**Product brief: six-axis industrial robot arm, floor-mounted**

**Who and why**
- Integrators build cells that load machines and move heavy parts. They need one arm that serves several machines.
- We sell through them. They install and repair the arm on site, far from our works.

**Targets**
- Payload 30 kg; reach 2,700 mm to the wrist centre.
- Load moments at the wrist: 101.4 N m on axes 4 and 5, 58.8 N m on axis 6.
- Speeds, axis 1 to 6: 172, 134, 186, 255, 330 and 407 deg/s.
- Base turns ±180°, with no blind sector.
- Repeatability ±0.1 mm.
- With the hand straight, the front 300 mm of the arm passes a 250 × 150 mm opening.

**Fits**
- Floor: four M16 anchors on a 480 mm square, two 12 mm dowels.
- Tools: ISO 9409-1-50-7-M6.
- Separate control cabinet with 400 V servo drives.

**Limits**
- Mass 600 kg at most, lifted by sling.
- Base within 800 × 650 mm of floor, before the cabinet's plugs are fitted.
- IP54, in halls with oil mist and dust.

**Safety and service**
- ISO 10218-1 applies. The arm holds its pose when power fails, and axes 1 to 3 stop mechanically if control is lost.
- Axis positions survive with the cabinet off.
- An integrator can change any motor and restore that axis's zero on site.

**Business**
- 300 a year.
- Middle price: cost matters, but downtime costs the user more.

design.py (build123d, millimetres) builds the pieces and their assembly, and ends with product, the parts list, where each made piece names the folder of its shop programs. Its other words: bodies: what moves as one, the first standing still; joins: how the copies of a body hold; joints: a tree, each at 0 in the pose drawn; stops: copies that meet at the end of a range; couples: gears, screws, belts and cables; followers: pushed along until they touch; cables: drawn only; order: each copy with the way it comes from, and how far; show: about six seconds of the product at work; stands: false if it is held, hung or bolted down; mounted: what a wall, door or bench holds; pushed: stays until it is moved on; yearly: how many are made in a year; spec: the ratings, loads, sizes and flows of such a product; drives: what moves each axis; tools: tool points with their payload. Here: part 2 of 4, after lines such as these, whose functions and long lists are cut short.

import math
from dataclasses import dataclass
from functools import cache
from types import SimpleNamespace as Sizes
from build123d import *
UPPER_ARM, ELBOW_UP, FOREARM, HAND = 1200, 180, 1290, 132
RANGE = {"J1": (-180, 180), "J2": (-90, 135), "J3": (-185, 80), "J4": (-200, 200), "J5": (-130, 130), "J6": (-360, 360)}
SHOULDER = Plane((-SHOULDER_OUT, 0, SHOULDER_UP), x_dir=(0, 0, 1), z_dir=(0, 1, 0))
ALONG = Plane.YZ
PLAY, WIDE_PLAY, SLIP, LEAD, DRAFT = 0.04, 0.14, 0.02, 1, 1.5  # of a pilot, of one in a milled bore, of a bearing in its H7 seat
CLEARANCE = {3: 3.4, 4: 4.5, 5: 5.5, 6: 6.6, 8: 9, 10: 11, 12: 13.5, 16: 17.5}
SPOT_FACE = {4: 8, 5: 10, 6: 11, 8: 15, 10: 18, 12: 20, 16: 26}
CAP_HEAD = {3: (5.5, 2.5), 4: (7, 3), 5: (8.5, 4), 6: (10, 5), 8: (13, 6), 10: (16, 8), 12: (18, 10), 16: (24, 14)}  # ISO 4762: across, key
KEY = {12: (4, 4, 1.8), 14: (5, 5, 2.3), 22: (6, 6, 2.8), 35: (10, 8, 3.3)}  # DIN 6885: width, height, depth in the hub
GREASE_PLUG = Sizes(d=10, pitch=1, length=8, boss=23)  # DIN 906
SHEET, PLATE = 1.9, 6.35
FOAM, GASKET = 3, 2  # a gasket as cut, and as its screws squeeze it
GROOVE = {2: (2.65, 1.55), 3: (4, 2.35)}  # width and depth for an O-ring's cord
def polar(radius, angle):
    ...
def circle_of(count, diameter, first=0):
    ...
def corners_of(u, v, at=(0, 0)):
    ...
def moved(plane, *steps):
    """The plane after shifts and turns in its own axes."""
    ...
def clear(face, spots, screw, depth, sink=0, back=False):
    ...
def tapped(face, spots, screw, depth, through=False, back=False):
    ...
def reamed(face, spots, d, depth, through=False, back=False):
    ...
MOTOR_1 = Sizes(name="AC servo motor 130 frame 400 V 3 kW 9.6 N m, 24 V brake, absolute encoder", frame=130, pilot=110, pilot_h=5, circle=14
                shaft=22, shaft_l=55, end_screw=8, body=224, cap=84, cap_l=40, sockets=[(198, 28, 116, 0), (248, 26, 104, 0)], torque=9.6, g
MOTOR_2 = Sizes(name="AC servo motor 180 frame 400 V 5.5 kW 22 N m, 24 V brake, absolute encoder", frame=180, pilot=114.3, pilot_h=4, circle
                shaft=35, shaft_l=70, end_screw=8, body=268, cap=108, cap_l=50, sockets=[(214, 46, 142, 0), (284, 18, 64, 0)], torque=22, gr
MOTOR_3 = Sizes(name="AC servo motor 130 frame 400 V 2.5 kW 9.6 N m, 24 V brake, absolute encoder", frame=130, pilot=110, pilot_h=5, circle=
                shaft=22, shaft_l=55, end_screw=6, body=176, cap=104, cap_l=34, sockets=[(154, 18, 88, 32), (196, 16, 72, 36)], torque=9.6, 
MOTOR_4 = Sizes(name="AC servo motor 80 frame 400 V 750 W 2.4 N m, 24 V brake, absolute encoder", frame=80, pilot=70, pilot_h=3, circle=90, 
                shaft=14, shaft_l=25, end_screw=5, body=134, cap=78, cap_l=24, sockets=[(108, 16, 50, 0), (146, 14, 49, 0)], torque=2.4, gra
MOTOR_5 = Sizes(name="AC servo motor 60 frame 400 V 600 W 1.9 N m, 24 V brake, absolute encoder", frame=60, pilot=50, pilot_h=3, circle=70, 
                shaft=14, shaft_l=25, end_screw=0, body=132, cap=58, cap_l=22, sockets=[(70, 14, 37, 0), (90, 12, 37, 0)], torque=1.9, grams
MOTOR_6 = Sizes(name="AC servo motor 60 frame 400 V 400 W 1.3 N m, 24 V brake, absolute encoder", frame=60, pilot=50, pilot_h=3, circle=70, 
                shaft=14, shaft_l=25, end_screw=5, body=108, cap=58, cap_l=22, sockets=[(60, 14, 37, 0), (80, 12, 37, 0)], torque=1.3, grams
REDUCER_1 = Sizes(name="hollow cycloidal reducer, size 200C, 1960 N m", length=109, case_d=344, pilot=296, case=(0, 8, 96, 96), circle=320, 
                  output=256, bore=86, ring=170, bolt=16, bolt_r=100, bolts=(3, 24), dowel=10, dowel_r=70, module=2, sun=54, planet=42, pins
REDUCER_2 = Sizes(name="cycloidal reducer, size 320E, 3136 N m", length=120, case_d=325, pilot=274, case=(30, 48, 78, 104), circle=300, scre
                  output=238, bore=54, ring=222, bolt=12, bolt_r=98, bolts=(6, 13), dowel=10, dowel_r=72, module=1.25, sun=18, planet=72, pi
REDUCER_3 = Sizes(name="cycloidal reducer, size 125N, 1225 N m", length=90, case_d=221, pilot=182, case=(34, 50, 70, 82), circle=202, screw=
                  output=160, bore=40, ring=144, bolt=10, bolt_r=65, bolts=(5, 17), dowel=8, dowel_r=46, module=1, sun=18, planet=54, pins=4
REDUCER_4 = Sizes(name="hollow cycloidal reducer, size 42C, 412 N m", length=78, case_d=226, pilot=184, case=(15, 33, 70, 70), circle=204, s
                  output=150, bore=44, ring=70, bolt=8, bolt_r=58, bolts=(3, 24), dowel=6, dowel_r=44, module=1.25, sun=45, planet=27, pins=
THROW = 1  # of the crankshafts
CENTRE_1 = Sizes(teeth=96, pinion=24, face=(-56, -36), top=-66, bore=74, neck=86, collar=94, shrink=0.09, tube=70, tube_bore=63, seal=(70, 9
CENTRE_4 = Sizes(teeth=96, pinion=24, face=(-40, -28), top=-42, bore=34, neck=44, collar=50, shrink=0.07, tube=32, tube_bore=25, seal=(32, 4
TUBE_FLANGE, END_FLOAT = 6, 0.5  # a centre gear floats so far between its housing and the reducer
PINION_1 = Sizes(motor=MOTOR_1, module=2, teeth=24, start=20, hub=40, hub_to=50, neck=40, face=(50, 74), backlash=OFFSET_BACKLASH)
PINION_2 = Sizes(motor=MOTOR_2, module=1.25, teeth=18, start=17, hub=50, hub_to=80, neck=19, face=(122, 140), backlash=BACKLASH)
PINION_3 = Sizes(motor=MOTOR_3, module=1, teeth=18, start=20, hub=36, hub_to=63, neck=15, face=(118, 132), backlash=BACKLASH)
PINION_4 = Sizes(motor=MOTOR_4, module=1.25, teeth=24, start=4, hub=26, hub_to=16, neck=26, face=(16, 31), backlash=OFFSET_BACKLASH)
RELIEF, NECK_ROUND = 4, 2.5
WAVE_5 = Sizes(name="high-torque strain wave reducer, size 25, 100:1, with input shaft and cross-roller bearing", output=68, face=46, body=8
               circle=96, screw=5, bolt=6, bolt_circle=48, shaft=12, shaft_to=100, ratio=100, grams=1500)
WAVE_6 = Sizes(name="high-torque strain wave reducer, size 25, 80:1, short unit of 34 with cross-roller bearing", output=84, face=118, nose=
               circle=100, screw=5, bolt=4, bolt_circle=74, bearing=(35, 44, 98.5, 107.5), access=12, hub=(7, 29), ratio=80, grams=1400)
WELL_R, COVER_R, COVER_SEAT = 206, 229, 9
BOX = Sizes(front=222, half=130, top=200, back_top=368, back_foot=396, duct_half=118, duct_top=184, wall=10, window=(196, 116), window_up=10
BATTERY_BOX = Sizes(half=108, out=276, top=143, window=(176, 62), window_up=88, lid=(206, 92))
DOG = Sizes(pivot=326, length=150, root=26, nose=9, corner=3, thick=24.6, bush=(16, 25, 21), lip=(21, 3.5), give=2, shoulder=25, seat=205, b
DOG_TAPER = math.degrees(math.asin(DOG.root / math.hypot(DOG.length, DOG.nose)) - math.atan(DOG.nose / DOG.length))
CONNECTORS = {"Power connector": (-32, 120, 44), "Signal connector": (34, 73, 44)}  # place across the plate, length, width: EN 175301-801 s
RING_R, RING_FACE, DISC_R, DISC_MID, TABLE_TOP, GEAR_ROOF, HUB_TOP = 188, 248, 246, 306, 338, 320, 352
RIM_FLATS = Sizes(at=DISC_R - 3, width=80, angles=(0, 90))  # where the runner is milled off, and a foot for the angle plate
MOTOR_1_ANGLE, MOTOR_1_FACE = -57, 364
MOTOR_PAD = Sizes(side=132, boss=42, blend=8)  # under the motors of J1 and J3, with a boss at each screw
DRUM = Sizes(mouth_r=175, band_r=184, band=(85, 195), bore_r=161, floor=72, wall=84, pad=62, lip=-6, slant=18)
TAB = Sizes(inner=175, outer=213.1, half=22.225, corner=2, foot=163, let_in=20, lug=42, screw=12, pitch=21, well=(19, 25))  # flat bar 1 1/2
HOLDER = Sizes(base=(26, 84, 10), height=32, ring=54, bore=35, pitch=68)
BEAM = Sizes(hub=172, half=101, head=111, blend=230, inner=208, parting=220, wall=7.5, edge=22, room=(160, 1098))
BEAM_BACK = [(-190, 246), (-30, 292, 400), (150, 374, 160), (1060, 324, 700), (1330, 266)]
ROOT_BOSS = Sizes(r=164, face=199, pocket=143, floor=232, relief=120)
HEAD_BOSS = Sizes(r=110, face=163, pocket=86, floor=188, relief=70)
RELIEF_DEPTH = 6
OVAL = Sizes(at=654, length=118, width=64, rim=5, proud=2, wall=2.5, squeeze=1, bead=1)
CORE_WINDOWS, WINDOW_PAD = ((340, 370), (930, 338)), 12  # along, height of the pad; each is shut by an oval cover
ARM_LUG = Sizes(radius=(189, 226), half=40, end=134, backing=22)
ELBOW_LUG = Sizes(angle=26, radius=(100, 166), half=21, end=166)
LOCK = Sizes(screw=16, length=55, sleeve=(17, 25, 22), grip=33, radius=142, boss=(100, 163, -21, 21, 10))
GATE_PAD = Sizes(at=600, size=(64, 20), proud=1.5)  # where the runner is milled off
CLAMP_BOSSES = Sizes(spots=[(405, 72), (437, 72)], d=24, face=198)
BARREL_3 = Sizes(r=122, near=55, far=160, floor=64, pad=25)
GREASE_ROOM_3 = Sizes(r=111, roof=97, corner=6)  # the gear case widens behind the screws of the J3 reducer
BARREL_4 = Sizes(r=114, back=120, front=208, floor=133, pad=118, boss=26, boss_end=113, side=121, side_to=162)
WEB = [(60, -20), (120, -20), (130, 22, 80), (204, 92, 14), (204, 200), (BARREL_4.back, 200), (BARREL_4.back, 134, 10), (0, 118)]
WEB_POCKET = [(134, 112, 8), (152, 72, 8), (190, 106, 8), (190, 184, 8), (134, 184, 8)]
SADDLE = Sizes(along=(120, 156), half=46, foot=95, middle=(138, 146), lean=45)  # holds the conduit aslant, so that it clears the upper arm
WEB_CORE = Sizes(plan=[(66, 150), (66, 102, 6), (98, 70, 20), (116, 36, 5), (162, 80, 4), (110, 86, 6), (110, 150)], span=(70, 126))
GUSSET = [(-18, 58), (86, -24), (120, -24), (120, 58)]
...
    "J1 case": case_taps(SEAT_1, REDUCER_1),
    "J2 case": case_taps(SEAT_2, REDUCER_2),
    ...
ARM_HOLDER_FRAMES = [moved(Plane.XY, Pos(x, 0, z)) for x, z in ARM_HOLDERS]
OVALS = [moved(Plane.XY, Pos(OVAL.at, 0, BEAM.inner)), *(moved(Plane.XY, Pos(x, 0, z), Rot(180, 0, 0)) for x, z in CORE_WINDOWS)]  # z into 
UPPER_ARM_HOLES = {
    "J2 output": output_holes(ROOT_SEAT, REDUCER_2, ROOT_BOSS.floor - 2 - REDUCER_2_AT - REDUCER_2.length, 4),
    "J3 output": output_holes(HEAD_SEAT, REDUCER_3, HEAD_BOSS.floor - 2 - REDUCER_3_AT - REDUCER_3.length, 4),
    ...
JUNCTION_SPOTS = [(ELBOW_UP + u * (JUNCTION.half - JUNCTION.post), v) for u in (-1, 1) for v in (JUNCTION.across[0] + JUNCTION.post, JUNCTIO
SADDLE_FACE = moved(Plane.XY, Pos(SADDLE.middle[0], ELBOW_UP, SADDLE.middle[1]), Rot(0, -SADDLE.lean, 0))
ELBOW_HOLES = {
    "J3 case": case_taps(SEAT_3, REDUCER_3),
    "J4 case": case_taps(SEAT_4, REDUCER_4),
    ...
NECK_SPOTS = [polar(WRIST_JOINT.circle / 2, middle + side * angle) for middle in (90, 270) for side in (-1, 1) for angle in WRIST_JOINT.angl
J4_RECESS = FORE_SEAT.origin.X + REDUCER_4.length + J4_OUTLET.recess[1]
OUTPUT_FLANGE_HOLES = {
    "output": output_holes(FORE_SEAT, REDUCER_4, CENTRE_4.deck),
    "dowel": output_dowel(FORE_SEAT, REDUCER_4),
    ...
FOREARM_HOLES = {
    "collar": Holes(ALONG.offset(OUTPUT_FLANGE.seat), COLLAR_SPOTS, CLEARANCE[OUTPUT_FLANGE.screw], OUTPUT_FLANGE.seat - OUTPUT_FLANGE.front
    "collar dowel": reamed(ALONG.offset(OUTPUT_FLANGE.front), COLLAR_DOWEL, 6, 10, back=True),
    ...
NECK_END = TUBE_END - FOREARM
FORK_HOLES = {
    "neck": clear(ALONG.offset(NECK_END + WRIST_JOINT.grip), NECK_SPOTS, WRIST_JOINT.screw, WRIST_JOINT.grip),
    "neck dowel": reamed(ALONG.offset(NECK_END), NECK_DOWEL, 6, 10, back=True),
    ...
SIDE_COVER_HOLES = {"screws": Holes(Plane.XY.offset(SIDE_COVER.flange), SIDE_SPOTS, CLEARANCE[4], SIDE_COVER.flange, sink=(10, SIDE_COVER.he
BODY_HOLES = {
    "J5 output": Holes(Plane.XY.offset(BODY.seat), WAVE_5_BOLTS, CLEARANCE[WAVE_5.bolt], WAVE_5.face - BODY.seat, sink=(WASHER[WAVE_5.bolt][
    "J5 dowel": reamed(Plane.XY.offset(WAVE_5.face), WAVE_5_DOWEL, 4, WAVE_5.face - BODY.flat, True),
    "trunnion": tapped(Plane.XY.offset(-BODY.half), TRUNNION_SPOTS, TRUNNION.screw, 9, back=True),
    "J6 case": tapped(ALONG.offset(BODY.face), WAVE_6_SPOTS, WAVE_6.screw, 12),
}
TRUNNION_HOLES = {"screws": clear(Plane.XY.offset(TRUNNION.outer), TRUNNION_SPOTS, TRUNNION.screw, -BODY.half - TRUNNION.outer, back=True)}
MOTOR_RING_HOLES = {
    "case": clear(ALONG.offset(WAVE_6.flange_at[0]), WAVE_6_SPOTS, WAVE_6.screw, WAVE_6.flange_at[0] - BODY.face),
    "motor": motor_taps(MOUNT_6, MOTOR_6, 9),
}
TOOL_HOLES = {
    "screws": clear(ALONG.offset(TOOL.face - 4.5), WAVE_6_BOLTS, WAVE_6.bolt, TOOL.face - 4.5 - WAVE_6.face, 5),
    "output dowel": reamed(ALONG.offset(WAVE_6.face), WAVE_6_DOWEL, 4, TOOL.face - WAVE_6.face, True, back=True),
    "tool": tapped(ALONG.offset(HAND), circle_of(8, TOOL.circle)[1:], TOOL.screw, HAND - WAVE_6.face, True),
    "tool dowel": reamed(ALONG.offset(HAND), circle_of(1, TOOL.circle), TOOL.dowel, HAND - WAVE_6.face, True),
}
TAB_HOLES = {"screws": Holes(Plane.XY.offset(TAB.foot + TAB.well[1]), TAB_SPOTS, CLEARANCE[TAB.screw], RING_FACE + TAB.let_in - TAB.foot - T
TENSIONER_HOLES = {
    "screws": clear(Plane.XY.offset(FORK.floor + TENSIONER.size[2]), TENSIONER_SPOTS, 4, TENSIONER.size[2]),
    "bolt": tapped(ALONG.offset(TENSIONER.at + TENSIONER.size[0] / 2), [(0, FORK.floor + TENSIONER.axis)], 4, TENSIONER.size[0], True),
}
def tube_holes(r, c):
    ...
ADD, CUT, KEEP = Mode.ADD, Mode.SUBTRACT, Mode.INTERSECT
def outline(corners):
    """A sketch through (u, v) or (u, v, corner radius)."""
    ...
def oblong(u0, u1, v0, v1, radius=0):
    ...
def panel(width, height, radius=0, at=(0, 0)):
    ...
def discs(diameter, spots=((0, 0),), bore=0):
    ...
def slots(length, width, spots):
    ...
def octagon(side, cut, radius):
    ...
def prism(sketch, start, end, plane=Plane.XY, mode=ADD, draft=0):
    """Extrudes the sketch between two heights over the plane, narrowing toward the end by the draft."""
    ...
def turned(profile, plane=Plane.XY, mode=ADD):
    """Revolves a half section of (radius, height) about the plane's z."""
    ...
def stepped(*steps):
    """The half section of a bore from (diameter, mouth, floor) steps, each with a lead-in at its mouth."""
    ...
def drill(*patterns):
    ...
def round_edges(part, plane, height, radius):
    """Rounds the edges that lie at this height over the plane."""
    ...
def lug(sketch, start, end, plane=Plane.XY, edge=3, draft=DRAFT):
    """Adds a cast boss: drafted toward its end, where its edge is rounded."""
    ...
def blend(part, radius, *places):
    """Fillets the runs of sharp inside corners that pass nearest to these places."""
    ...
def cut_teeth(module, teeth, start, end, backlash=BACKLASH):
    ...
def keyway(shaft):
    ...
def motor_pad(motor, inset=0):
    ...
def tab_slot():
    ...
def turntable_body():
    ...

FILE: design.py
@cache
def turntable_room():  # the two gear cases as cast
    with BuildPart() as room:
        r = REDUCER_1.pilot / 2
        turned([(0, RING_FACE), (r - 4, RING_FACE), (r - 4, RING_FACE + 9), (r + 2, RING_FACE + 9), (r + 2, 284, 4), (r + 26, 290, 8), (r + 26, GEAR_ROOF, 8), (0, GEAR_ROOF)])
        r = REDUCER_2.pilot / 2
        seat, rim = REDUCER_2_AT + REDUCER_2.case[1] + 3, REDUCER_2.case_d / 2 + 4
        turned([(0, DRUM.wall), (r + 24, DRUM.wall, 6), (r + 24, 102, 6), (r - 3, 106, 4), (r - 3, seat), (rim, seat), (rim, DRUM.band[1]), (0, DRUM.band[1])], SHOULDER)
        prism(discs(36, circle_of(4, MOTOR_2.circle, 45)), DRUM.wall, DRUM.wall + 5, SHOULDER, CUT, 30)  # bosses that keep the motor's screw holes blind
    return room.part


def pilot_floor(m):
    """A motor's pilot squeezes its O-ring on this floor."""
    return m.pilot_h + GROOVE[2][1]


def motor_bore(m, hole, depth):
    return stepped((m.pilot, 0, pilot_floor(m)))[:-1] + [(hole / 2, pilot_floor(m)), (hole / 2, depth), (0, depth)]


def flange_ring(m):
    """Bore of the O-ring under the flange of a motor whose seat is bored through."""
    return round(m.pilot) + 7


def open_motor_seat(mount, m, depth):
    width, groove = GROOVE[3]
    turned(stepped((m.pilot, 0, depth)), mount, CUT)
    prism(discs(flange_ring(m) + 3 + width, bore=flange_ring(m) + 3 - width), 0, groove, mount, CUT)


def centre_bores(r, c, roof, end):
    """Seats of the centre gear's bearing and of the lip seal, and the cable tube's way out."""
    floor = c.top - r.bearing[2] - END_FLOAT
    return stepped((r.bearing[1], roof, floor), (c.seal[1], floor, c.seal_at), (c.tube + 4, c.seal_at, end))


def make_turntable():
    top = SEAT_1.origin.Z
    with BuildPart() as turntable:
        add(turntable_body())
        add(turntable_room(), mode=CUT)
        turned(stepped((REDUCER_1.pilot, REDUCER_1.case[1], -2)), SEAT_1, CUT)
        turned(centre_bores(REDUCER_1, CENTRE_1, top - GEAR_ROOF, top - HUB_TOP), SEAT_1, CUT)
        turned(motor_bore(MOTOR_1, 56, MOTOR_1_FACE - GEAR_ROOF + 1), MOUNT_1, CUT)
        prism(discs(REDUCER_2.case_d + 3), REDUCER_2.case[1], REDUCER_2.case[2], SEAT_2, CUT)
        turned(stepped((REDUCER_2.pilot, REDUCER_2.case[1], REDUCER_2.case[0] - 1)), SEAT_2, CUT)
        open_motor_seat(MOUNT_2, MOTOR_2, DRUM.wall - DRUM.pad)
        for angle in RIM_FLATS.angles:
            prism(panel(6, RIM_FLATS.width, at=(RIM_FLATS.at + 3, 0)), RING_FACE, TABLE_TOP, moved(Plane.XY, Rot(0, 0, angle)), CUT)
        prism(tab_slot(), RING_FACE, RING_FACE + TAB.let_in, mode=CUT)
        drill(*TURNTABLE_HOLES.values(), *GREASE_PORTS["turntable"], *ZERO_HOLES["turntable"])
    return turntable.part


def beam_plan(inset):
    """The upper arm seen along its axes: two hubs that blend into a straight beam."""
    hub, head, half, blend = BEAM.hub - inset, BEAM.head - inset, BEAM.half - inset, BEAM.blend + inset
    with BuildSketch() as plan:
        Circle(hub)
        with Locations((UPPER_ARM, 0)):
            Circle(head)
        with Locations((UPPER_ARM / 2, 0)):
            Rectangle(UPPER_ARM, 2 * half)
        fillet([v for v in plan.vertices() if 0 < v.X < UPPER_ARM and abs(abs(v.Y) - half) < 0.01], blend)
    return plan.sketch


def beam(inset):
    """The beam's solid, or the room inside it."""
    above = [(x, z - inset, *r) for x, z, *r in BEAM_BACK]
    with BuildPart() as solid:
        prism(beam_plan(inset), BEAM.parting, 400, draft=DRAFT)
        prism(beam_plan(inset), BEAM.parting, BEAM.inner + inset, draft=DRAFT)
        prism(outline(above + [(above[-1][0], 420), (above[0][0], 420)]), -200, 200, Plane.XZ, CUT)
        back = [f for f in solid.faces() if f.normal_at().Z > 0.5]
        fillet([e for f in back for e in f.edges() if sum(e in g.edges() for g in back) == 1], BEAM.edge - inset)
        round_edges(solid, Plane.XY, BEAM.inner + inset, 2 if inset else 10)
    return solid.part


def oval(more=0):
    return slots(OVAL.length + 2 * more, OVAL.width + 2 * more, [(0, 0)])


def screw_pocket(boss):
    return [(0, boss.floor), (boss.pocket, boss.floor, 4), (boss.pocket + 6, 400), (0, 400)]


@cache
def upper_arm_body():
    elbow = moved(Plane.XY, Pos(UPPER_ARM, 0, 0))
    with BuildPart() as body:
        add(beam(0))
        lug(discs(2 * ROOT_BOSS.r - 6), BEAM.inner + 4, ROOT_BOSS.face, draft=3)
        lug(discs(2 * HEAD_BOSS.r), BEAM.parting - 2, HEAD_BOSS.face, elbow)
        lug(oblong(*ARM_LUG.radius, -ARM_LUG.half, ARM_LUG.half, 6), BEAM.inner + 4, ARM_LUG.end)
        for side in (-1, 1):
            lug(oblong(*ELBOW_LUG.radius, -ELBOW_LUG.half, ELBOW_LUG.half, 7), BEAM.inner + 4, ELBOW_LUG.end, moved(elbow, Rot(0, 0, 180 + side * ELBOW_LUG.angle)), edge=4, draft=3)
        lug(discs(CLAMP_BOSSES.d, CLAMP_BOSSES.spots), BEAM.inner + 4, CLAMP_BOSSES.face, edge=2, draft=5)
        prism(oblong(GATE_PAD.at - GATE_PAD.size[0] / 2, GATE_PAD.at + GATE_PAD.size[0] / 2, BEAM.half - 3, BEAM.half + GATE_PAD.proud), BEAM.parting, BEAM.parting + GATE_PAD.size[1])
        for frame in ARM_HOLDER_FRAMES:
            lug(panel(HOLDER.base[0] + 12, HOLDER.base[1] + 12, 8), -24, 0, frame, edge=2, draft=5)
        for frame in OVALS[1:]:
            lug(oval(WINDOW_PAD + 1.5), 16, 0, frame, edge=2, draft=5)
        for boss, plane in ((ROOT_BOSS, Plane.XY), (HEAD_BOSS, elbow)):
            turned(screw_pocket(boss), plane, CUT)
        for seat, r, boss in OUTPUT_SEATS:
            turned([(0, 0), (boss.relief / 2 + 3, 0), (boss.relief / 2, r.length + RELIEF_DEPTH, 3), (0, r.length + RELIEF_DEPTH)], seat, CUT)
        blend(body, 6, (UPPER_ARM - HEAD_BOSS.r, 0, BEAM.inner), (ARM_LUG.radius[1], 0, BEAM.inner), *(frame.origin for frame in ARM_HOLDER_FRAMES))
        blend(body, 2, *(frame.origin for frame in OVALS[1:]))
        blend(body, 3, (0, ROOT_BOSS.r, BEAM.inner), *((*spot, BEAM.inner) for spot in CLAMP_BOSSES.spots))
    return body.part


@cache
def upper_arm_room():  # the hollow of the beam, whose wall is thicker under the stop lug
    with BuildPart() as room:
        add(beam(BEAM.wall))
        prism(oblong(*BEAM.room, -200, 200), 150, 400, mode=KEEP)
        for frame in ARM_HOLDER_FRAMES:
            prism(panel(HOLDER.base[0] + 4, HOLDER.base[1] + 4, 8), -17, 0, frame, CUT)
        prism(oblong(BEAM.room[0] - 1, ARM_LUG.radius[1] + 10, -200, 200), BEAM.inner, BEAM.inner + ARM_LUG.backing, mode=CUT)
        for frame in OVALS[1:]:
            lug(oval(WINDOW_PAD - BEAM.wall + 1), 30, BEAM.wall, frame, edge=2)
    return room.part


def make_upper_arm():
    with BuildPart() as arm:
        add(upper_arm_body())
        add(upper_arm_room(), mode=CUT)
        for seat, r, boss in OUTPUT_SEATS:
            turned(stepped((r.output, boss.face - seat.origin.Z, r.length)), seat, CUT)
        for frame in OVALS:
            prism(oval(), 0, BEAM.wall + 1, frame, CUT)
        drill(*UPPER_ARM_HOLES.values(), *GREASE_PORTS["upper arm"], *ZERO_HOLES["upper arm"])
    return arm.part


@cache
def elbow_body():
    a, b = BARREL_3, BARREL_4
    with BuildPart() as gusset:
        prism(outline(GUSSET), 104, b.front - 4, ALONG)
        prism(outline([(c[0] - 1, *c[1:]) for c in WEB]), -60, a.far, mode=KEEP)
    with BuildPart() as web:
        prism(outline(WEB), a.near + 1, a.far, draft=1)
        prism(outline(WEB_POCKET), a.far, 120, mode=CUT, draft=3)
        prism(oblong(*SADDLE.along, ELBOW_UP - SADDLE.half, ELBOW_UP + SADDLE.half, 4), SADDLE.foot, a.far, draft=1)
        prism(panel(80, 2 * SADDLE.half + 4), 0, 40, SADDLE_FACE, CUT)
    with BuildPart() as body:
        turned([(0, a.near), (a.r, a.near, 7), (a.r - 2.2, a.far), (0, a.far)])
        turned([(0, b.back), (b.r, b.back, 10), (b.r, b.front - 3), (b.r - 3, b.front), (0, b.front)], BARREL_4_AXIS)
        add([web.part, gusset.part])
        lug(outline(HAUNCH), b.back + 4, 72, ALONG, edge=6, draft=8)
        lug(motor_pad(MOTOR_3, -2), a.near + 5, a.pad, edge=2, draft=3)
        with BuildPart(mode=Mode.PRIVATE) as pad:
            prism(oblong(ELBOW_UP - 48, ELBOW_UP + 44, -b.side, -OFFSET_4 + 43, 8), b.pad, b.side_to, ALONG)
            round_edges(pad, ALONG, b.side_to, 4)
        add(pad.part)
        lug(discs(2 * b.boss), b.back + 2, b.boss_end, BARREL_4_AXIS, edge=2)
        lug(discs(GREASE_PLUG.boss), -20, 0, SLANTED_PORT, edge=1.5, draft=3)
        blend(body, 3, (0, -MOTOR_PAD.side / 2, a.near), (b.back, ELBOW_UP + b.boss, 0), (160, 130, 120))
        lug(oblong(*LOCK.boss), a.near + 1, a.far, moved(Plane.XY, Rot(0, 0, 270 - ELBOW_LUG.angle)))
    return body.part


@cache
def elbow_room():  # the two gear cases as cast
    with BuildPart() as room:
        r, seat, rim = REDUCER_3.pilot / 2, REDUCER_3_AT + REDUCER_3.case[1] + 3, REDUCER_3.case_d / 2 - 1
        g = GREASE_ROOM_3
        turned([(0, BARREL_3.floor), (g.r, BARREL_3.floor, g.corner), (g.r, g.roof, g.corner), (r - 2.5, g.roof, 4), (r - 2.5, seat), (rim, seat), (rim, BARREL_3.far), (0, BARREL_3.far)])
        r, b = REDUCER_4.pilot / 2, BARREL_4
        turned([(0, b.floor), (r + 1.5, b.floor, 3), (r + 1.5, b.front - 19), (r - 3, b.front - 19), (r - 3, b.front), (0, b.front)], BARREL_4_AXIS)
        lug(octagon(126, 36, 20), BARREL_3.floor + 1, BARREL_3.pad + 18, draft=1)
    return room.part


@cache
def web_room():  # the pocket that thins the web from behind
    with BuildPart() as room:
        prism(outline(WEB_CORE.plan), *WEB_CORE.span)
    return room.part


def make_elbow_housing():
    back = SEAT_4.origin.X
    with BuildPart() as elbow:
        add(elbow_body())
        add([elbow_room(), web_room()], mode=CUT)
        turned(stepped((REDUCER_3.case_d + 3, BARREL_3.far - REDUCER_3_AT, REDUCER_3.case[1]), (REDUCER_3.pilot, REDUCER_3.case[1], REDUCER_3.case[0] - 1)), SEAT_3, CUT)
        open_motor_seat(MOUNT_3, MOTOR_3, 19)
        turned(stepped((REDUCER_4.pilot, REDUCER_4.case[1], REDUCER_4.case[0] - 2)), SEAT_4, CUT)
        turned(centre_bores(REDUCER_4, CENTRE_4, BARREL_4.floor - back, BARREL_4.boss_end - back), SEAT_4, CUT)
        turned(motor_bore(MOTOR_4, 36, BARREL_4.floor - BARREL_4.pad + 3), MOUNT_4, CUT)
        prism(discs(BUMPER.post + WIDE_PLAY, ELBOW_HOLES["bumper"].spots), BARREL_3.far - BUMPER.sunk, BARREL_3.far, mode=CUT)
        drill(*ELBOW_HOLES.values(), *GREASE_PORTS["elbow"], *ZERO_HOLES["elbow"])
    return elbow.part


def tube_line(wall):
    """Radius and place of the forearm's taper, outside or inside its wall."""
    return [(r - wall, x, 2000) for x, r in TUBE[:-1]] + [(TUBE[-1][1] - wall, TUBE[-1][0], 40)]


@cache
def forearm_body():
    back, r = OUTPUT_FLANGE.front, OUTPUT_FLANGE.d / 2
    with BuildPart() as body:
        turned([(0, back), (r, back), (r, COLLAR_TO - 2, 5), (TUBE_ROOT, COLLAR_TO, 8), *tube_line(0), (BULGE_R, BULGE_FROM, 40), (BULGE_R, TUBE_END), (0, TUBE_END)], ALONG)
        up = Plane((0, 0, 0), x_dir=(1, 0, 0), z_dir=(0, 1, 0))
        lug(oblong(*COLLAR_BLOCK.along, -COLLAR_BLOCK.half, COLLAR_BLOCK.half, 6), TUBE_ROOT - 10, COLLAR_BLOCK.top, up, draft=2)
        for x, top in TUBE_BOSSES.spots:
            lug(discs(TUBE_BOSSES.d + 3, [(x, side * TUBE_BOSSES.pitch / 2) for side in (-1, 1)]), math.copysign(60, top), top, up, edge=1.5, draft=3)
        blend(body, 4, (COLLAR_BLOCK.along[1], TUBE_ROOT, 0))
        blend(body, 3, *((x, math.copysign(70, top), side * TUBE_BOSSES.pitch / 2) for x, top in TUBE_BOSSES.spots for side in (-1, 1)))
    return body.part


@cache
def forearm_room():
    back, mouth, end = OUTPUT_FLANGE.front, OUTPUT_FLANGE.spigot / 2 - 3, WRIST_JOINT.spigot / 2 - 3
    floor = TUBE_END - WRIST_JOINT.flange
    with BuildPart() as room:
        turned([(0, back), (mouth, back), (mouth, back + 14, 6), (TUBE_ROOT - TUBE_WALL - 1, COLLAR_TO + 6, 10), *tube_line(TUBE_WALL),
                (BULGE_R - 9, BULGE_FROM + 4, 20), (BULGE_R - 9, floor, 6), (end, floor), (end, TUBE_END), (0, TUBE_END)], ALONG)
    return room.part


def make_forearm():
    with BuildPart() as forearm:
        add(forearm_body())
        add(forearm_room(), mode=CUT)
        turned(stepped((OUTPUT_FLANGE.spigot, OUTPUT_FLANGE.front, OUTPUT_FLANGE.front + OUTPUT_FLANGE.spigot_h + 1)), ALONG, CUT)
        turned(stepped((WRIST_JOINT.spigot, TUBE_END, TUBE_END - WRIST_JOINT.spigot_h - 2)), ALONG, CUT)
        drill(*FOREARM_HOLES.values())
    return forearm.part


def cheek(radius):
    return slots(2 * radius - FORK.tail, 2 * radius, [(FORK.tail / 2, 0)])


@cache
def fork_body():
    with BuildPart() as body:
        prism(cheek(FORK.r), -FORK.half, FORK.half)
        turned([(0, NECK_END), (BULGE_R, NECK_END), (BULGE_R, NECK_END + 30, 30), (FORK.neck, NECK_END + 80, 40), (FORK.neck - 1, FORK.tail - 10), (0, FORK.tail - 10)], ALONG)
        blend(body, 8, (FORK.tail - FORK.r, 0, FORK.neck))
        lug(discs(FORK.boss[1], [(FORK.boss[0], 0)]), 50, FORK.boss[2], Plane.XZ, edge=2, draft=5)
    return body.part


def motor_well():
    with BuildSketch() as sketch:
        add(discs(2 * FORK.pocket - 6, [(FORK.tail, 0)]))
        add(oblong(FORK.well_front, 0, -60, 60), mode=CUT)
        fillet(sketch.vertices().group_by(Axis.X)[-1], 8)
    return sketch.sketch


def motor_window():
    return oblong(FORK.tail - 42, FORK.well_front - 1, -33, 33, 8)


@cache
def fork_room():
    with BuildPart() as room:
        prism(outline(THROAT), -80, 80, Plane.XZ)
        for side in (-1, 1):
            turned([(0, 58), (FORK.scoop, 58, 4), (FORK.scoop, 170), (0, 170)], moved(Plane.XY, Rot(0, 0, side * (RANGE["J5"][1] + 1)), Rot(0, 90, 0)))
        prism(motor_well(), FORK.far_floor - 1, FORK.shelf)
        prism(motor_window(), FORK.shelf - 1, FORK.floor + 1)
        bore, inside = WRIST_JOINT.bore / 2, FORK.neck - 10
        turned([(0, NECK_END - 10), (bore, NECK_END - 10), (bore, NECK_END + WRIST_JOINT.land, 3), (inside, NECK_END + WRIST_JOINT.land + 0.8, 5), (inside, FORK.tail - 10), (0, FORK.tail - 10)], ALONG)
    return room.part


def neck_pocket(across):
    """The plan of the pocket of the screw that lies so far off the middle; the outer ones open to the side."""
    p, seat = NECK_POCKET, NECK_END + WRIST_JOINT.grip
    inner = abs(across) - p.width / 2
    outer = inner + p.width if abs(across) < BULGE_R / 2 else BULGE_R - p.corner
    return oblong(seat, seat + p.length, *sorted(math.copysign(v, across) for v in (inner, outer)), p.corner)

def make_wrist_fork():
    spigot, end = (WRIST_JOINT.spigot - PLAY) / 2, NECK_END - WRIST_JOINT.spigot_h
    with BuildPart() as fork:
        add(fork_body())
        turned([(0, end), (spigot - LEAD, end), (spigot, end + LEAD), (spigot, NECK_END), (0, NECK_END)], ALONG)
        add(fork_room(), mode=CUT)
        prism(cheek(FORK.pocket), FORK.floor, FORK.half, mode=CUT)
        prism(cheek(FORK.pocket), -FORK.half, FORK.far_floor, mode=CUT)
        turned(stepped((WAVE_5.body, FORK.floor, FORK.gap - 1)), mode=CUT)
        turned(stepped((TRUNNION.bearing[1], FORK.far_floor, BEARING_FLOOR), (TRUNNION.seal[1], BEARING_FLOOR, SEAL_FLOOR)), mode=CUT)
        prism(discs(FORK.lip), SEAL_FLOOR, 1 - FORK.gap, mode=CUT)
        for u, v in NECK_SPOTS:
            prism(neck_pocket(u), v - math.copysign(NECK_POCKET.below, v), math.copysign(BULGE_R + 1, v), mode=CUT)
        drill(*FORK_HOLES.values(), *ZERO_HOLES["fork"])
    return fork.part


@cache
def side_cover_body():
    with BuildPart() as body:
        lug(cheek(FORK.r), 0, SIDE_COVER.height, edge=SIDE_COVER.edge, draft=3)
    return body.part


@cache
def side_cover_room():
    with BuildPart() as room:
        lug(cheek(SIDE_COVER.room), 0, SIDE_COVER.height - SIDE_COVER.wall, edge=5, draft=3)
    return room.part


def make_side_cover():
    with BuildPart() as cover:
        add(side_cover_body())
        add(side_cover_room(), mode=CUT)
        drill(*SIDE_COVER_HOLES.values())
    return cover.part


@cache
def tilting_body_body():
    with BuildPart() as body:
        turned([(0, BODY.tail - 2), (BODY.r, BODY.tail, 10), (BODY.r, BODY.flange_from - 8, 8), (BODY.flange, BODY.flange_from, 5), (BODY.flange, BODY.face), (0, BODY.face)], ALONG)
        prism(discs(2 * BODY.barrel), -BODY.half, BODY.half)
        blend(body, 4, (BODY.barrel, 0, BODY.r), (-BODY.barrel, 0, BODY.r))
    return body.part


@cache
def tilting_body_room():
    with BuildPart() as room:
        turned([(0, BODY.tail + 6), (BODY.bore / 2 - 1, BODY.tail + 6, 4), (BODY.bore / 2 - 1, BODY.face), (0, BODY.face)], ALONG)
        prism(oblong(-80, 54, -50, 50), BODY.flat, BODY.half, mode=CUT)
    return room.part


def make_tilting_body():
    with BuildPart() as body:
        add(tilting_body_body())
        add(tilting_body_room(), mode=CUT)
        turned(stepped((BODY.bore + 2, BODY.face, BODY.bored_to)), ALONG, CUT)
        turned(stepped((BODY.skirt, BODY.half, WAVE_5.face + 3), (WAVE_5.output, WAVE_5.face + 3, WAVE_5.face)), mode=CUT)
        turned(stepped((BODY.opening, -BODY.half, -20)), mode=CUT)
        drill(*BODY_HOLES.values(), *ZERO_HOLES["tilting body"])
    return body.part


def centre_gear_profile(r, c):
    """The hub of a cluster gear: a journal at each end, the seat on which the wheel is shrunk, and the sun that drives the crank gears."""
    journal, width = r.bearing[0] / 2 + 0.005, r.bearing[2]
    seat, collar, sun, neck, bore = (c.neck + c.shrink) / 2, c.collar / 2, r.module * (r.sun / 2 + 1), c.neck / 2, c.bore / 2
    top, (sun_from, sun_to) = c.top - width, sun_face(r)
    return [(bore, top), (journal - 0.5, top), (journal, top + 0.5), (journal, c.top), (neck - 0.3, c.top), (seat, c.top + 1.5), (seat, c.face[1], 0.5), (collar, c.face[1]),
            (collar, sun_from, 0.5), (sun, sun_from), (sun, sun_to), (neck, sun_to, 0.5), (neck, 0), (journal, 0), (journal, width - 0.5), (journal - 0.5, width), (bore, width)]


def centre_wheel_profile(r, c):
    bore, tip, (start, end) = c.neck / 2, r.module * (c.teeth / 2 + 1), c.face
    return [(bore + LEAD, start), (tip, start), (tip, end), (bore + LEAD, end), (bore, end - LEAD), (bore, start + LEAD)]


def sun_face(r):
    return r.gears[0] - 1, r.gears[1] + 1


def centre_gear(r, c):
    with BuildPart() as gear:
        turned(centre_gear_profile(r, c))
        cut_teeth(r.module, r.sun, *sun_face(r))
    return gear.part


def centre_wheel(r, c):
    with BuildPart() as wheel:
        turned(centre_wheel_profile(r, c))
        cut_teeth(r.module, c.teeth, *c.face)
    return wheel.part


def make_j1_centre_wheel():
    return centre_wheel(REDUCER_1, CENTRE_1)


def make_j4_centre_wheel():
    return centre_wheel(REDUCER_4, CENTRE_4)


def make_j1_centre_gear():
    return centre_gear(REDUCER_1, CENTRE_1)


def make_j4_centre_gear():
    return centre_gear(REDUCER_4, CENTRE_4)


def pinion_profile(p):
    hub, neck, tip = p.hub / 2, p.neck / 2, p.module * (p.teeth / 2 + 1)
    waist = [(hub, p.hub_to - 2), (hub - 2, p.hub_to), (neck, p.hub_to, NECK_ROUND), (neck, p.face[0], NECK_ROUND)] if p.neck < p.hub else [(hub, p.face[0])]
    return [(0, p.start), (hub - 0.5, p.start), (hub, p.start + 0.5), *waist, (tip, p.face[0]), (tip, p.face[1]), (0, p.face[1])]


def pinion_bore(p):
    """Seat of the motor shaft, with the groove in which the keyway runs out."""
    r, end, groove = p.motor.shaft / 2, p.motor.shaft_l, p.motor.shaft / 2 + KEY[p.motor.shaft][2] + 0.6
    return [(0, p.start), (r + 0.5, p.start), (r, p.start + 0.5), (r, end - RELIEF), (groove, end - RELIEF), (groove, end), (0, end)]


def pinion_teeth(p):
    """On a neck, the gaps run out through its fillet."""
    return p.face[0] - NECK_ROUND * (p.neck < p.hub), p.face[1]


def pinion(p):
    with BuildPart() as gear:
        turned(pinion_profile(p))
        cut_teeth(p.module, p.teeth, *pinion_teeth(p), p.backlash)
        turned(pinion_bore(p), mode=CUT)
        prism(discs(CLEARANCE[p.motor.end_screw]), p.start, p.face[1], mode=CUT)
        prism(keyway(p.motor.shaft), p.start, p.motor.shaft_l - RELIEF, mode=CUT)
    return gear.part


def make_j1_pinion():
    return pinion(PINION_1)


def make_j2_input_gear():
    return pinion(PINION_2)


def make_j3_input_gear():
    return pinion(PINION_3)


def make_j4_pinion():
    return pinion(PINION_4)


TUBE_RING = 2


def tube_ring_at(r, c):
    return r.length + c.deck - 7


def cable_tube_profile(r, c):
    seat, tube, bore, pilot, ring = r.length + c.deck, c.tube / 2, c.tube_bore / 2, (c.pilot - PLAY) / 2, tube_ring_at(r, c)
    width, depth = GROOVE[TUBE_RING]
    return [(bore + 1, c.end), (tube - 0.6, c.end), (tube, c.end + 2), (tube, seat - 14), (pilot - 0.6, seat - 14), (pilot, seat - 12), (pilot, ring - width / 2), (pilot - depth, ring - width / 2),
            (pilot - depth, ring + width / 2), (pilot, ring + width / 2), (pilot, seat), (c.flange / 2, seat), (c.flange / 2, seat + TUBE_FLANGE),
            (bore + 2, seat + TUBE_FLANGE), (bore, seat + TUBE_FLANGE - 2), (bore, c.end + 1.7)]


def cable_tube(r, c):
    with BuildPart() as tube:
        turned(cable_tube_profile(r, c))
        drill(tube_holes(r, c))
    return tube.part


def make_j1_cable_tube():
    return cable_tube(REDUCER_1, CENTRE_1)


def make_j4_cable_tube():
    return cable_tube(REDUCER_4, CENTRE_4)


def output_flange_profile():
    f, face, bore = OUTPUT_FLANGE, FORE_SEAT.origin.X + REDUCER_4.length, CENTRE_4.pilot / 2
    recess, spigot, top = REDUCER_4.output / 2, (f.spigot - WIDE_PLAY) / 2, f.front + f.spigot_h
    return [(bore, J4_RECESS), (J4_OUTLET.recess[0], J4_RECESS), (J4_OUTLET.recess[0], face), (recess, face), (recess, f.back + LEAD), (recess + LEAD, f.back), (f.d / 2 - 2, f.back), (f.d / 2, f.back + 2), (f.d / 2, f.front), (spigot, f.front),
            (spigot, top - LEAD), (spigot - LEAD, top), (spigot - 5, top), (spigot - 5, f.front), (bore + LEAD, f.front), (bore, f.front - LEAD)]


def make_j4_output_flange():
    with BuildPart() as flange:
        turned(output_flange_profile(), ALONG)
        drill(*OUTPUT_FLANGE_HOLES.values(), *GREASE_PORTS["forearm"], *ZERO_HOLES["output flange"])
    return flange.part


def trunnion_profile():
    t, bore, spigot, journal = TRUNNION, TRUNNION.bore / 2, (BODY.opening - PLAY) / 2, TRUNNION.bearing[0] / 2 + 0.005
    end = 5 - BODY.half
    return [(bore + 3, t.outer), (t.shoulder / 2, t.outer), (t.shoulder / 2, FORK.far_floor), (journal, FORK.far_floor), (journal, -BODY.half - 2), (journal - 0.6, -BODY.half),
            (spigot, -BODY.half), (spigot, end - LEAD), (spigot - LEAD, end), (bore + 1, end), (bore, end - 1), (bore, t.outer + 3)]


def make_j5_trunnion():
    with BuildPart() as trunnion:
        turned(trunnion_profile())
        drill(*TRUNNION_HOLES.values())
    return trunnion.part


def motor_ring_profile():
    back, front, r, spigot = MOTOR_RING.spigot_to, WAVE_6.flange_at[0], MOTOR_RING.d / 2, (BODY.bore + 2 - PLAY) / 2
    pilot, recess, hole, floor = MOTOR_6.pilot / 2, WAVE_6.pilot / 2, MOTOR_RING.hole / 2, WAVE_6.nose_from - 0.5
    nose, step = WAVE_6.nose / 2 + 0.5, WAVE_6.pilot_from - 0.5
    return [(pilot + 0.5, back), (spigot - LEAD, back), (spigot, back + LEAD), (spigot, BODY.face), (r - 1, BODY.face), (r, BODY.face + 1), (r, front - 1), (r - 1, front),
            (recess + 0.5, front), (recess, front - 0.5), (recess, step), (nose, step), (nose, floor), (hole, floor), (hole, back + 4), (pilot, back + 4), (pilot, back + 0.5)]


def make_j6_motor_ring():
    with BuildPart() as ring:
        turned(motor_ring_profile(), ALONG)
        drill(*MOTOR_RING_HOLES.values(), *ZERO_HOLES["motor ring"])
    return ring.part


def tool_flange_profile():
    t, seat = TOOL, WAVE_6.output / 2
    return [(0, WAVE_6.face), (seat, WAVE_6.face), (seat, t.back + 0.4), (seat + 0.4, t.back), (t.d / 2, t.back), (t.d / 2, t.face - 0.5), (t.d / 2 - 0.5, t.face), (t.spigot / 2, t.face),
            (t.spigot / 2, HAND - 0.5), (t.spigot / 2 - 0.5, HAND), (t.recess / 2 + 0.5, HAND), (t.recess / 2, HAND - 0.5), (t.recess / 2, t.face), (0, t.face)]


def make_tool_flange():
    with BuildPart() as flange:
        turned(tool_flange_profile(), ALONG)
        drill(*TOOL_HOLES.values(), *ZERO_HOLES["tool flange"])
    return flange.part


# ================================================================ the J5 belt drive
def pulley_radius(teeth):
    return teeth * BELT.pitch / (2 * math.pi) - BELT.line


MOTOR_PULLEY = Sizes(teeth=BELT.teeth[0], bore=MOTOR_5.shaft, face=(88.5, 100.5), screw_at=83.5, screw=5, rim=[(15, 80), (15, 87), (23.5, 87), (23.5, 88.5)])
REDUCER_PULLEY = Sizes(teeth=BELT.teeth[1], bore=WAVE_5.shaft, face=(88.5, 99.5), screw_at=94, screw=10, rim=[(23.5, 99.5), (23.5, 102.5)])


def pulley_profile(p):
    bore, r = p.bore / 2, pulley_radius(p.teeth)
    outside = sorted([(r, p.face[0]), (r, p.face[1])], key=lambda c: c[1])
    outside = p.rim + outside if p.rim[0][1] < p.face[0] else outside + p.rim
    return [(bore, outside[0][1]), *outside, (bore, outside[-1][1])]


def pulley_screw(p):
    r = p.rim[0][0] if p.screw_at < p.face[0] else pulley_radius(p.teeth)
    return tapped(Plane((r, 0, p.screw_at), x_dir=(0, 1, 0), z_dir=(1, 0, 0)), [(0, 0)], 4, r - p.bore / 2, True)


def pulley(p):
    with BuildSketch() as grooves:
        with PolarLocations(pulley_radius(p.teeth) - BELT.depth + 4, p.teeth):
            SlotOverall(8, BELT.groove)
    with BuildPart() as wheel:
        turned(pulley_profile(p))
        prism(grooves.sketch, *p.face, mode=CUT)
        prism(keyway(p.bore), 70, 110, mode=CUT)
        drill(pulley_screw(p))
    return wheel.part


def make_motor_pulley():
    return pulley(MOTOR_PULLEY)


def make_reducer_pulley():
    return pulley(REDUCER_PULLEY)


MOTOR_PLATE_HOLES = {"motor": tapped(Plane.XY.offset(MOTOR_PLATE.thick), circle_of(4, MOTOR_5.circle, 45), MOTOR_5.screw, MOTOR_PLATE.thick, True)}


def motor_plate_outline():
    a, b = MOTOR_PLATE.half, MOTOR_PLATE.side
    return outline([(a, -b, 4), (a, b, 4), (-16, b, 4), (-a, 30, 4), (-a, -30, 4), (-16, -b, 4)]).cut(slots(CLEARANCE[5] + MOTOR_PLATE.slot, CLEARANCE[5], MOTOR_PLATE.screws))


def make_j5_motor_plate():
    with BuildPart() as plate:
        prism(motor_plate_outline(), 0, MOTOR_PLATE.thick)
        prism(discs(MOTOR_5.pilot), 0, MOTOR_PLATE.thick, mode=CUT)
        drill(*MOTOR_PLATE_HOLES.values())
    return plate.part


def make_tension_block():
    with BuildPart() as block:
        prism(panel(*TENSIONER.size[:2], at=(TENSIONER.at, 0)), FORK.floor, FORK.floor + TENSIONER.size[2])
        drill(*TENSIONER_HOLES.values())
    return block.part


# ================================================================ stops
def tab_outline():
    return oblong(-TAB.outer, -TAB.inner, -TAB.half, TAB.half, TAB.corner)


def make_j1_stop_tab():
    with BuildPart() as tab:
        prism(tab_outline(), TAB.foot, RING_FACE + TAB.let_in)
        drill(*TAB_HOLES.values())
    return tab.part


def stop_post_profile():
    b, hole, well = BUMPER, CLEARANCE[BUMPER.screw] / 2, SPOT_FACE[BUMPER.screw] / 2
    post, head, top = b.post / 2, b.head[0] / 2, b.length + b.head[1]
    return [(hole, -b.sunk), (post - 0.5, -b.sunk), (post, 0.5 - b.sunk), (post, b.length), (head, b.length), (head, top - 1), (head - 1, top), (well, top), (well, b.seat), (hole, b.seat)]


def make_j3_stop_post():  # carries the polyurethane bush that the lugs of the upper arm meet, and keeps it on by its head
    with BuildPart() as post:
        turned(stop_post_profile())
    return post.part


def dog_outline():
    root = [polar(DOG.root, a) for a in (-90 - DOG_TAPER, 0, 90 + DOG_TAPER)]
    with BuildSketch() as sketch:
        with BuildLine():
            ThreePointArc(*root)
            Polyline(root[2], (-DOG.length, DOG.nose), (-DOG.length, -DOG.nose), root[0])
        make_face()
        fillet(sketch.vertices().group_by(Axis.X)[0], DOG.corner)
    return sketch.sketch


def make_stop_dog():
    """Swings aside to each end of its slot, so that J1 can turn a full 180 degrees either way. Its bush lies between a lip and the head of the pin."""
    with BuildPart() as dog:
        prism(dog_outline(), 0, DOG.thick)
        turned(stepped((DOG.bush[1], DOG.thick, DOG.lip[1])), mode=CUT)
        prism(discs(DOG.lip[0]), 0, DOG.lip[1], mode=CUT)
    return dog.part


# ================================================================ plates, gaskets and covers
def connector_spots(name):
    v, length, width = CONNECTORS[name]
    return corners_of(length / 2 + 5, width / 2 - 6, (0, -v))


CONNECTOR_PLATE_HOLES = {
    "connectors": tapped(Plane.XY.offset(PLATE), [spot for name in CONNECTORS for spot in connector_spots(name)], 4, PLATE, True),
    "earth": tapped(Plane.XY.offset(PLATE), [EARTH_SPOT], 6, PLATE, True),
}


def connector_plate_outline():
    windows = [panel(length - 8, width - 9, 3, (0, -v)) for v, length, width in CONNECTORS.values()]
    return panel(*PLATE_SIZE, 10).cut(*windows, discs(CLEARANCE[6], PLATE_SPOTS))


def make_connector_plate():
    with BuildPart() as plate:
        prism(connector_plate_outline(), 0, PLATE)
        drill(*CONNECTOR_PLATE_HOLES.values())
    return plate.part


def plate_gasket_outline():
    return panel(*PLATE_SIZE, 10).cut(panel(*BOX.window, 12), discs(CLEARANCE[6], PLATE_SPOTS))


def lid_outline():
    return panel(*BATTERY_BOX.lid, 6).cut(discs(CLEARANCE[4], LID_SPOTS), discs(4.2, BOARD.spots))


def lid_gasket_outline():
    return panel(*BATTERY_BOX.lid, 6).cut(panel(*BATTERY_BOX.window, 6), discs(CLEARANCE[4], LID_SPOTS))


def base_cover_outline():
    return discs(2 * COVER_R - 2).cut(discs(CLEARANCE[5], COVER_SPOTS))


def board_outline():
    pegs = [(BOARD.cells + u, row + v) for row in BOARD.rows for u, v in BOARD.pegs]
    return panel(*BOARD.size, 2).cut(discs(3.2, BOARD.spots), discs(2.6, pegs))


def flat_piece(sketch, thickness):
    with BuildPart() as piece:
        prism(sketch, 0, thickness)
    return piece.part


def make_plate_gasket():
    return flat_piece(plate_gasket_outline(), FOAM)


def make_battery_lid():
    return flat_piece(lid_outline(), SHEET)


def make_lid_gasket():
    return flat_piece(lid_gasket_outline(), FOAM)


def make_base_cover():
    return flat_piece(base_cover_outline(), SHEET)


def make_battery_board():
    return flat_piece(board_outline(), BOARD.thick)


BRACKET_HOLES = {"holder": tapped(moved(Plane.XY, Pos(*BRACKET.holder, BRACKET.thick)), HOLDER_SPOTS, 6, BRACKET.thick, True)}


def bracket_outline():
    u, v = BRACKET.holder
    reach = HOLDER.base[1] / 2 + 1
    return outline([(122, 134, 5), (160, 134, 5), (u - 14, v - reach, 5), (u + 15, v - reach, 5), (u + 15, v + reach, 5), (u - 15, v + reach, 5), (u - 15, 186, 5), (122, 186, 5)]).cut(discs(CLEARANCE[6], BRACKET.screws))


def make_holder_bracket():
    with BuildPart() as bracket:
        prism(bracket_outline(), 0, BRACKET.thick)
        drill(*BRACKET_HOLES.values())
    return bracket.part


def make_oval_cover():
    """A rubber plug for each core opening of the upper arm, drawn at its free size; its bead springs out behind the wall."""
    length, width, behind = OVAL.length + OVAL.squeeze, OVAL.width + OVAL.squeeze, BEAM.wall + 1
    skirt = behind + 3
    with BuildPart() as cover:
        lug(slots(OVAL.length + 2 * OVAL.rim, OVAL.width + 2 * OVAL.rim, [(0, 0)]), 0, -OVAL.proud, edge=1.5, draft=0)
        prism(slots(length, width, [(0, 0)]), 0, behind)
        prism(slots(length + 2 * OVAL.bead, width + 2 * OVAL.bead, [(0, 0)]), behind, skirt)
        chamfer(cover.edges().group_by(Axis.Z)[-1], 2)
        prism(slots(length - 2 * OVAL.wall, width - 2 * OVAL.wall, [(0, 0)]), skirt, OVAL.wall - OVAL.proud, mode=CUT, draft=DRAFT)
        round_edges(cover, Plane.XY, OVAL.wall - OVAL.proud, 1)
    return cover.part


HARNESS_SPOTS = [(ELBOW_UP + side * HARNESS_CLAMP.pitch / 2, sum(HARNESS_CLAMP.height) / 2) for side in (-1, 1)]
LEAD_SPOTS = [(ELBOW_UP + u, v) for u, v in ((-15, -9), (-12, 8), (1, -19), (16, 2))]
GROMMET_WALL = 1.5
LEADS = {"J3 power": 9, "J3 encoder": 5, "J4 power": 7, "J4 encoder": 5}


JUNCTION_FACE, JUNCTION_OUTLINE = BARREL_4.back - GASKET, oblong(ELBOW_UP - JUNCTION.half, ELBOW_UP + JUNCTION.half, *JUNCTION.across, JUNCTION.corner)


def junction_window():
    """The inside of the walls, round the four screw wells."""
    j = JUNCTION
    u, low, high, well = j.half - j.wall, j.across[0] + j.wall, j.across[1] - j.wall, j.post + SPOT_FACE[4] / 2
    side = [(u - well, low, 2), (u - well, low + well, 7), (u, low + well, 2), (u, high - well, 2), (u - well, high - well, 7), (u - well, high, 2)]
    return outline([(ELBOW_UP + a, *rest) for a, *rest in side + [(-a, *rest) for a, *rest in reversed(side)]])


def junction_gasket_outline():
    return JUNCTION_OUTLINE.cut(junction_window(), discs(CLEARANCE[4], JUNCTION_SPOTS))


def make_junction_gasket():
    return flat_piece(junction_gasket_outline(), FOAM)


def junction_room():
    with BuildPart() as room:
        lug(junction_window(), JUNCTION_FACE, JUNCTION.back + JUNCTION.wall, ALONG, edge=1, draft=JUNCTION.draft)
    return room.part


def make_junction_box():
    """Holds the ends of the harness's two trunks, where the leads of J3 to J6 leave their sleeves."""
    j, inlet = JUNCTION, [(JUNCTION.entry, ELBOW_UP)]
    with BuildPart() as box:
        lug(JUNCTION_OUTLINE, JUNCTION_FACE, j.back, ALONG, edge=2, draft=j.draft)
        prism(discs(j.collar[0], inlet), j.across[1] - 1, j.across[1] + j.collar[1], draft=1)
        add(junction_room(), mode=CUT)
        prism(discs(j.inlet, inlet), j.across[1] + j.collar[1], j.across[1] - 2 * j.wall, mode=CUT, draft=1)
        prism(discs(CLEARANCE[4], JUNCTION_SPOTS + HARNESS_SPOTS), j.back, JUNCTION_FACE, ALONG, CUT)
        prism(discs(SPOT_FACE[4] + 1, JUNCTION_SPOTS), j.back, JUNCTION_FACE - j.foot, ALONG, CUT, j.draft)
        for spot, d in zip(LEAD_SPOTS, LEADS.values()):
            prism(discs(d + 2 * GROMMET_WALL, [spot]), j.back, j.back + j.wall + 1, ALONG, CUT)
    return box.part


# ================================================================ bought: servo motors
def motor_stations(m):
    """Along the axis: the stator, the brake and the rear wall; and the radii of the stator's seat and of the shaft inside."""
    return Sizes(stator=(-0.6 * m.body, -m.flange - 0.06 * m.body), brake=(-0.88 * m.body, -0.68 * m.body), wall=-0.91 * m.body, seat=0.4 * m.frame, core=m.shaft / 2 + 2, ring=0.17 * m.frame + 3)


@cache
def make_motor_frame(key):  # the oil seal on its shaft is left out
    m = MOTORS[key]
    s, shield = motor_stations(m), -0.8 * m.body
    with BuildPart() as frame:
        prism(panel(m.frame, m.frame, m.frame / 14), -m.flange, 0)
        prism(octagon(m.frame - 2, m.frame / 9, m.frame / 20), shield, -m.flange)
        lug(octagon(m.frame, m.frame / 5, m.frame / 20), shield, -m.body, edge=m.frame / 50, draft=0)
        screw_ways(m, -m.body, -m.flange)
        prism(discs(m.pilot - PLAY), 0, m.pilot_h)
        prism(discs(CLEARANCE[m.screw], circle_of(4, m.circle, 45)), -m.flange, 0, mode=CUT)
        if m.cap < 0.7 * m.frame:  # the heads of the screws that hold the rear shield
            with Locations(*[Pos(*spot, -m.body) * Rot(180, 0, 0) for spot in corners_of(m.cap / 2 - 3, m.cap / 2 - 3)]):
                add(cap_screw(4, 2))
        for behind, d, reach, barrel in m.sockets:
            if behind < m.body:
                socket(m.frame, behind, d, reach, barrel)
        turned([(0, m.pilot_h), (s.core + 0.5, m.pilot_h), (s.core + 0.5, -3), (s.ring, -3), (s.ring, -m.flange - 2), (s.seat, -m.flange - 2), (s.seat, s.wall), (s.ring, s.wall), (s.ring, -m.body), (0, -m.body)], mode=CUT)
    return frame.part


def screw_ways(m, start, end):
    """Notches in the corners, down which screws and key reach the flange."""
    head = CAP_HEAD[m.screw][0]
    notch = m.circle / 2 / math.sqrt(2) - head / 2 - 1
    for u, v in corners_of(1, 1):
        prism(oblong(*sorted((u * notch, u * m.frame)), *sorted((v * notch, v * m.frame)), head / 2), start, end, mode=CUT)


def socket(side, behind, d, reach, barrel):
    """A keyed motor socket with its plug: straight, or turned along y."""
    axis = moved(ALONG, Pos(0, -behind, 0))
    prism(panel(d + 2, d + 2, 2), side / 2 - 3, side / 2 + min(4, (reach - side / 2) / 2), axis)
    if barrel:
        prism(discs(d - 2), side / 2, reach, axis)
        lug(discs(d), -d / 2, barrel, Plane((reach, 0, -behind), x_dir=(1, 0, 0), z_dir=(0, 1, 0)), edge=3, draft=0)
    else:
        waist = side / 2 + 0.6 * (reach - side / 2)
        turned([(0, side / 2), (d / 2, side / 2), (d / 2, waist), (0.42 * d, waist), (0.42 * d, reach, min(d / 5, (reach - waist) / 2)), (0, reach)], axis)


@cache
def make_encoder_cap(key):
    m = MOTORS[key]
    with BuildPart() as cap:
        lug(octagon(m.cap, m.cap / 6, m.cap / 14), -m.body, -m.body - m.cap_l, edge=m.frame / 45, draft=0)
        for behind, d, reach, barrel in m.sockets:
            if behind > m.body:
                socket(m.cap, behind, d, reach, barrel)
        screw_ways(m, -m.body - m.cap_l, -m.body)
        prism(discs(0.8 * m.cap), 3 - m.body - m.cap_l, -m.body, mode=CUT)
    return cap.part


@cache
def make_stator(key):
    m = MOTORS[key]
    s = motor_stations(m)
    (back, front), gap, turn = s.stator, 0.24 * m.frame, 0.045 * m.body
    with BuildPart() as stator:
        turned([(gap, back + turn), (gap + 2, back + turn), (gap + 2, back, 2), (s.seat - 2, back, 2), (s.seat - 2, back + turn), (s.seat, back + turn),
                (s.seat, front - turn), (s.seat - 2, front - turn), (s.seat - 2, front, 2), (gap + 2, front, 2), (gap + 2, front - turn), (gap, front - turn)])
    return stator.part


def key_span(m):
    return 0.34 * m.shaft_l, m.shaft_l - RELIEF - 1


@cache
def make_rotor(key):
    m = MOTORS[key]
    s = motor_stations(m)
    shaft, core, magnet, turn, disc = (m.shaft - PLAY) / 2, s.core - PLAY / 2, 0.24 * m.frame - 0.6, 0.045 * m.body, sum(s.brake) / 2
    width, height, depth = KEY[m.shaft]
    start, end = key_span(m)
    with BuildPart() as rotor:
        turned([(0, m.shaft_l), (shaft - 0.5, m.shaft_l), (shaft, m.shaft_l - 0.5), (shaft, m.pilot_h), (core, m.pilot_h), (core, s.stator[1] - turn), (magnet, s.stator[1] - turn), (magnet, s.stator[0] + turn),
                (core, s.stator[0] + turn), (core, disc + 1.5), (0.3 * m.frame, disc + 1.5), (0.3 * m.frame, disc - 1.5), (core, disc - 1.5), (core, -m.body), (4, -m.body), (4, -m.body - 8), (0, -m.body - 8)])
        prism(slots(end - start, width, [(0, 0)]), m.shaft / 2 + depth - 0.2 - height, m.shaft, key_plane((start + end) / 2), CUT)
        if m.end_screw:
            drill(shaft_end(m))
    return rotor.part


def key_plane(height):
    return Plane((0, 0, height), x_dir=(0, 0, 1), z_dir=(1, 0, 0))


def shaft_end(m):
    return tapped(Plane.XY.offset(m.shaft_l), [(0, 0)], m.end_screw, 3 * m.end_screw)


def parallel_key(shaft, start, end):
    width, height, depth = KEY[shaft]
    with BuildPart() as key:
        prism(slots(end - start, width - PLAY / 2, [(0, 0)]), shaft / 2 + depth - 0.2 - height, shaft / 2 + depth - 0.2, key_plane((start + end) / 2))
    return key.part


@cache
def make_motor_key(key):
    return parallel_key(MOTORS[key].shaft, *key_span(MOTORS[key]))


@cache
def make_brake(key):
    """Spring-applied: magnet, armature and end plate round the rotor's friction disc."""
    m = MOTORS[key]
    s = motor_stations(m)
    (back, front), disc, bore = s.brake, sum(s.brake) / 2, s.core + 2
    with BuildPart() as brake:
        turned([(bore, back), (s.seat, back), (s.seat, front), (bore, front), (bore, disc + 1.7), (0.3 * m.frame + 1, disc + 1.7), (0.3 * m.frame + 1, disc - 1.7), (bore, disc - 1.7)])
    return brake.part


@cache
def make_encoder(key):
    m = MOTORS[key]
    r, top = 0.34 * m.cap, 5 - m.body - m.cap_l
    with BuildPart() as encoder:
        turned([(r, -m.body), (r, top, 1), (0, top), (0, -m.body - 9), (4.2, -m.body - 9), (4.2, -m.body - 1), (m.shaft / 2 + 3, -m.body - 1), (m.shaft / 2 + 3, -m.body)])
    return encoder.part


@cache
def make_motor_bearing(key):
    m = MOTORS[key]
    s = motor_stations(m)
    with BuildPart() as bearing:
        turned(raceway(s.core, s.ring, 0, m.flange - 1))
    return bearing.part


def raceway(inner, outer, start, end):  # the half section of a bearing inside a bought unit; its rings and balls are drawn as one ring
    a, b = inner + 0.3 * (outer - inner), outer - 0.3 * (outer - inner)
    return [(inner, start), (a, start), (a, start + 0.5), (b, start + 0.5), (b, start), (outer, start), (outer, end), (b, end), (b, end - 0.5), (a, end - 0.5), (a, end), (inner, end)]


def motor_bearings(key, place):
    m = MOTORS[key]
    return [place * Pos(0, 0, z) * make_motor_bearing(key) for z in (-m.flange - 2, -m.body + 1)]


def reducer_stations(r):
    bore = r.output / 2 + 4
    core = bore - round(0.045 * r.case_d)
    span = core - r.bore / 2
    hold, flange = round(0.2 * r.length), round(0.52 * r.length)
    return Sizes(bore=bore, core=core, crank=r.module * (r.sun + r.planet) / 2, hold=hold, flange=flange, disc=(flange - hold) / 2 - 0.35, step=round(0.68 * r.length),
                 posts=circle_of(3, 2 * core - 0.9 * span, 60), post=0.5 * span, bearing=round(0.16 * r.length))


@cache
def make_reducer_case(key):
    r = REDUCERS[key]
    s, (pilot_from, flange, flange_end, end), pilot, rim = reducer_stations(r), r.case, (r.pilot - PLAY) / 2, r.case_d / 2
    width, depth = GROOVE[3]
    ring = case_ring_at(r)
    nose = [(pilot - 4, 0), (pilot - 4, pilot_from)] if pilot_from else []
    tail = [(rim - 1.5, flange_end), (s.bore + 6, flange_end), (s.bore + 6, end)] if end > flange_end else [(rim - 1.5, flange_end)]
    with BuildPart() as case:
        turned([(s.bore, 0), *nose, (pilot - 0.5, pilot_from), (pilot, pilot_from + 0.5), (pilot, ring - width / 2), (pilot - depth, ring - width / 2), (pilot - depth, ring + width / 2), (pilot, ring + width / 2),
                (pilot, flange), (rim - 1.5, flange), (rim, flange + 1.5), (rim, flange_end - 1.5), *tail,
                (s.bore, end), (s.bore, s.flange), (s.bore - 5, s.flange), (s.bore - 5, s.hold), (s.bore, s.hold)])
        drill(case_holes(r))
    return case.part


def case_ring_at(r):
    return r.case[0] + min(6, (r.case[1] - r.case[0]) / 2 - 1)


def case_holes(r):
    return clear(Plane.XY.offset(r.seat), case_spots(r), r.screw, r.seat - r.case[1], r.case[2] - r.seat)

def output_taps(r):
    return tapped(Plane.XY.offset(r.length), output_spots(r), r.bolt, 2 * r.bolt + 1)


@cache
def make_reducer_carrier(key):
    r = REDUCERS[key]
    s, out, cranks = reducer_stations(r), (r.output - PLAY) / 2, circle_of(3, r.module * (r.sun + r.planet))
    width, depth = GROOVE[3]
    with BuildPart() as carrier:
        prism(discs(2 * s.core, bore=r.bore), 0, s.hold)
        prism(discs(s.post, s.posts), s.hold, s.flange)
        turned([(r.bore / 2, s.flange), (s.core, s.flange), (s.core, s.step), (out, s.step), (out, r.length - 0.5), (out - 0.5, r.length), (r.bore / 2, r.length)])
        prism(discs(r.ring + 3 + width, bore=r.ring + 3 - width), r.length - depth, r.length, mode=CUT)
        prism(discs(r.journal, cranks), 0, s.step if r.bearing else r.length, mode=CUT)
        if r.bearing:
            seat, depth = r.bearing[1] / 2, r.bearing[2]
            turned([(0, 0), (seat + 0.5, 0), (seat, 0.5), (seat, depth), (seat - 2, depth), (seat - 2, depth + 1), (0, depth + 1)], mode=CUT)
        else:
            prism(discs(r.module * (r.planet + 2) + 3, cranks), r.gears[0] - 3, r.length, mode=CUT)
        drill(output_taps(r), reamed(Plane.XY.offset(r.length), [polar(r.dowel_r, 180)], r.dowel, 1.5 * r.dowel))
    return carrier.part


@cache
def make_cycloid_disc(key):  # its lobes, the pins of the case and the needle bearings of the crankshafts are left out
    r = REDUCERS[key]
    s = reducer_stations(r)
    with BuildPart() as disc:
        prism(discs(2 * (s.bore - 5.3 - THROW), bore=r.bore), 0, s.disc)
        prism(discs(s.post + 2 * THROW + 2, s.posts), 0, s.disc, mode=CUT)
        prism(discs(r.journal + 8, circle_of(3, 2 * s.crank)), 0, s.disc, mode=CUT)
    return disc.part
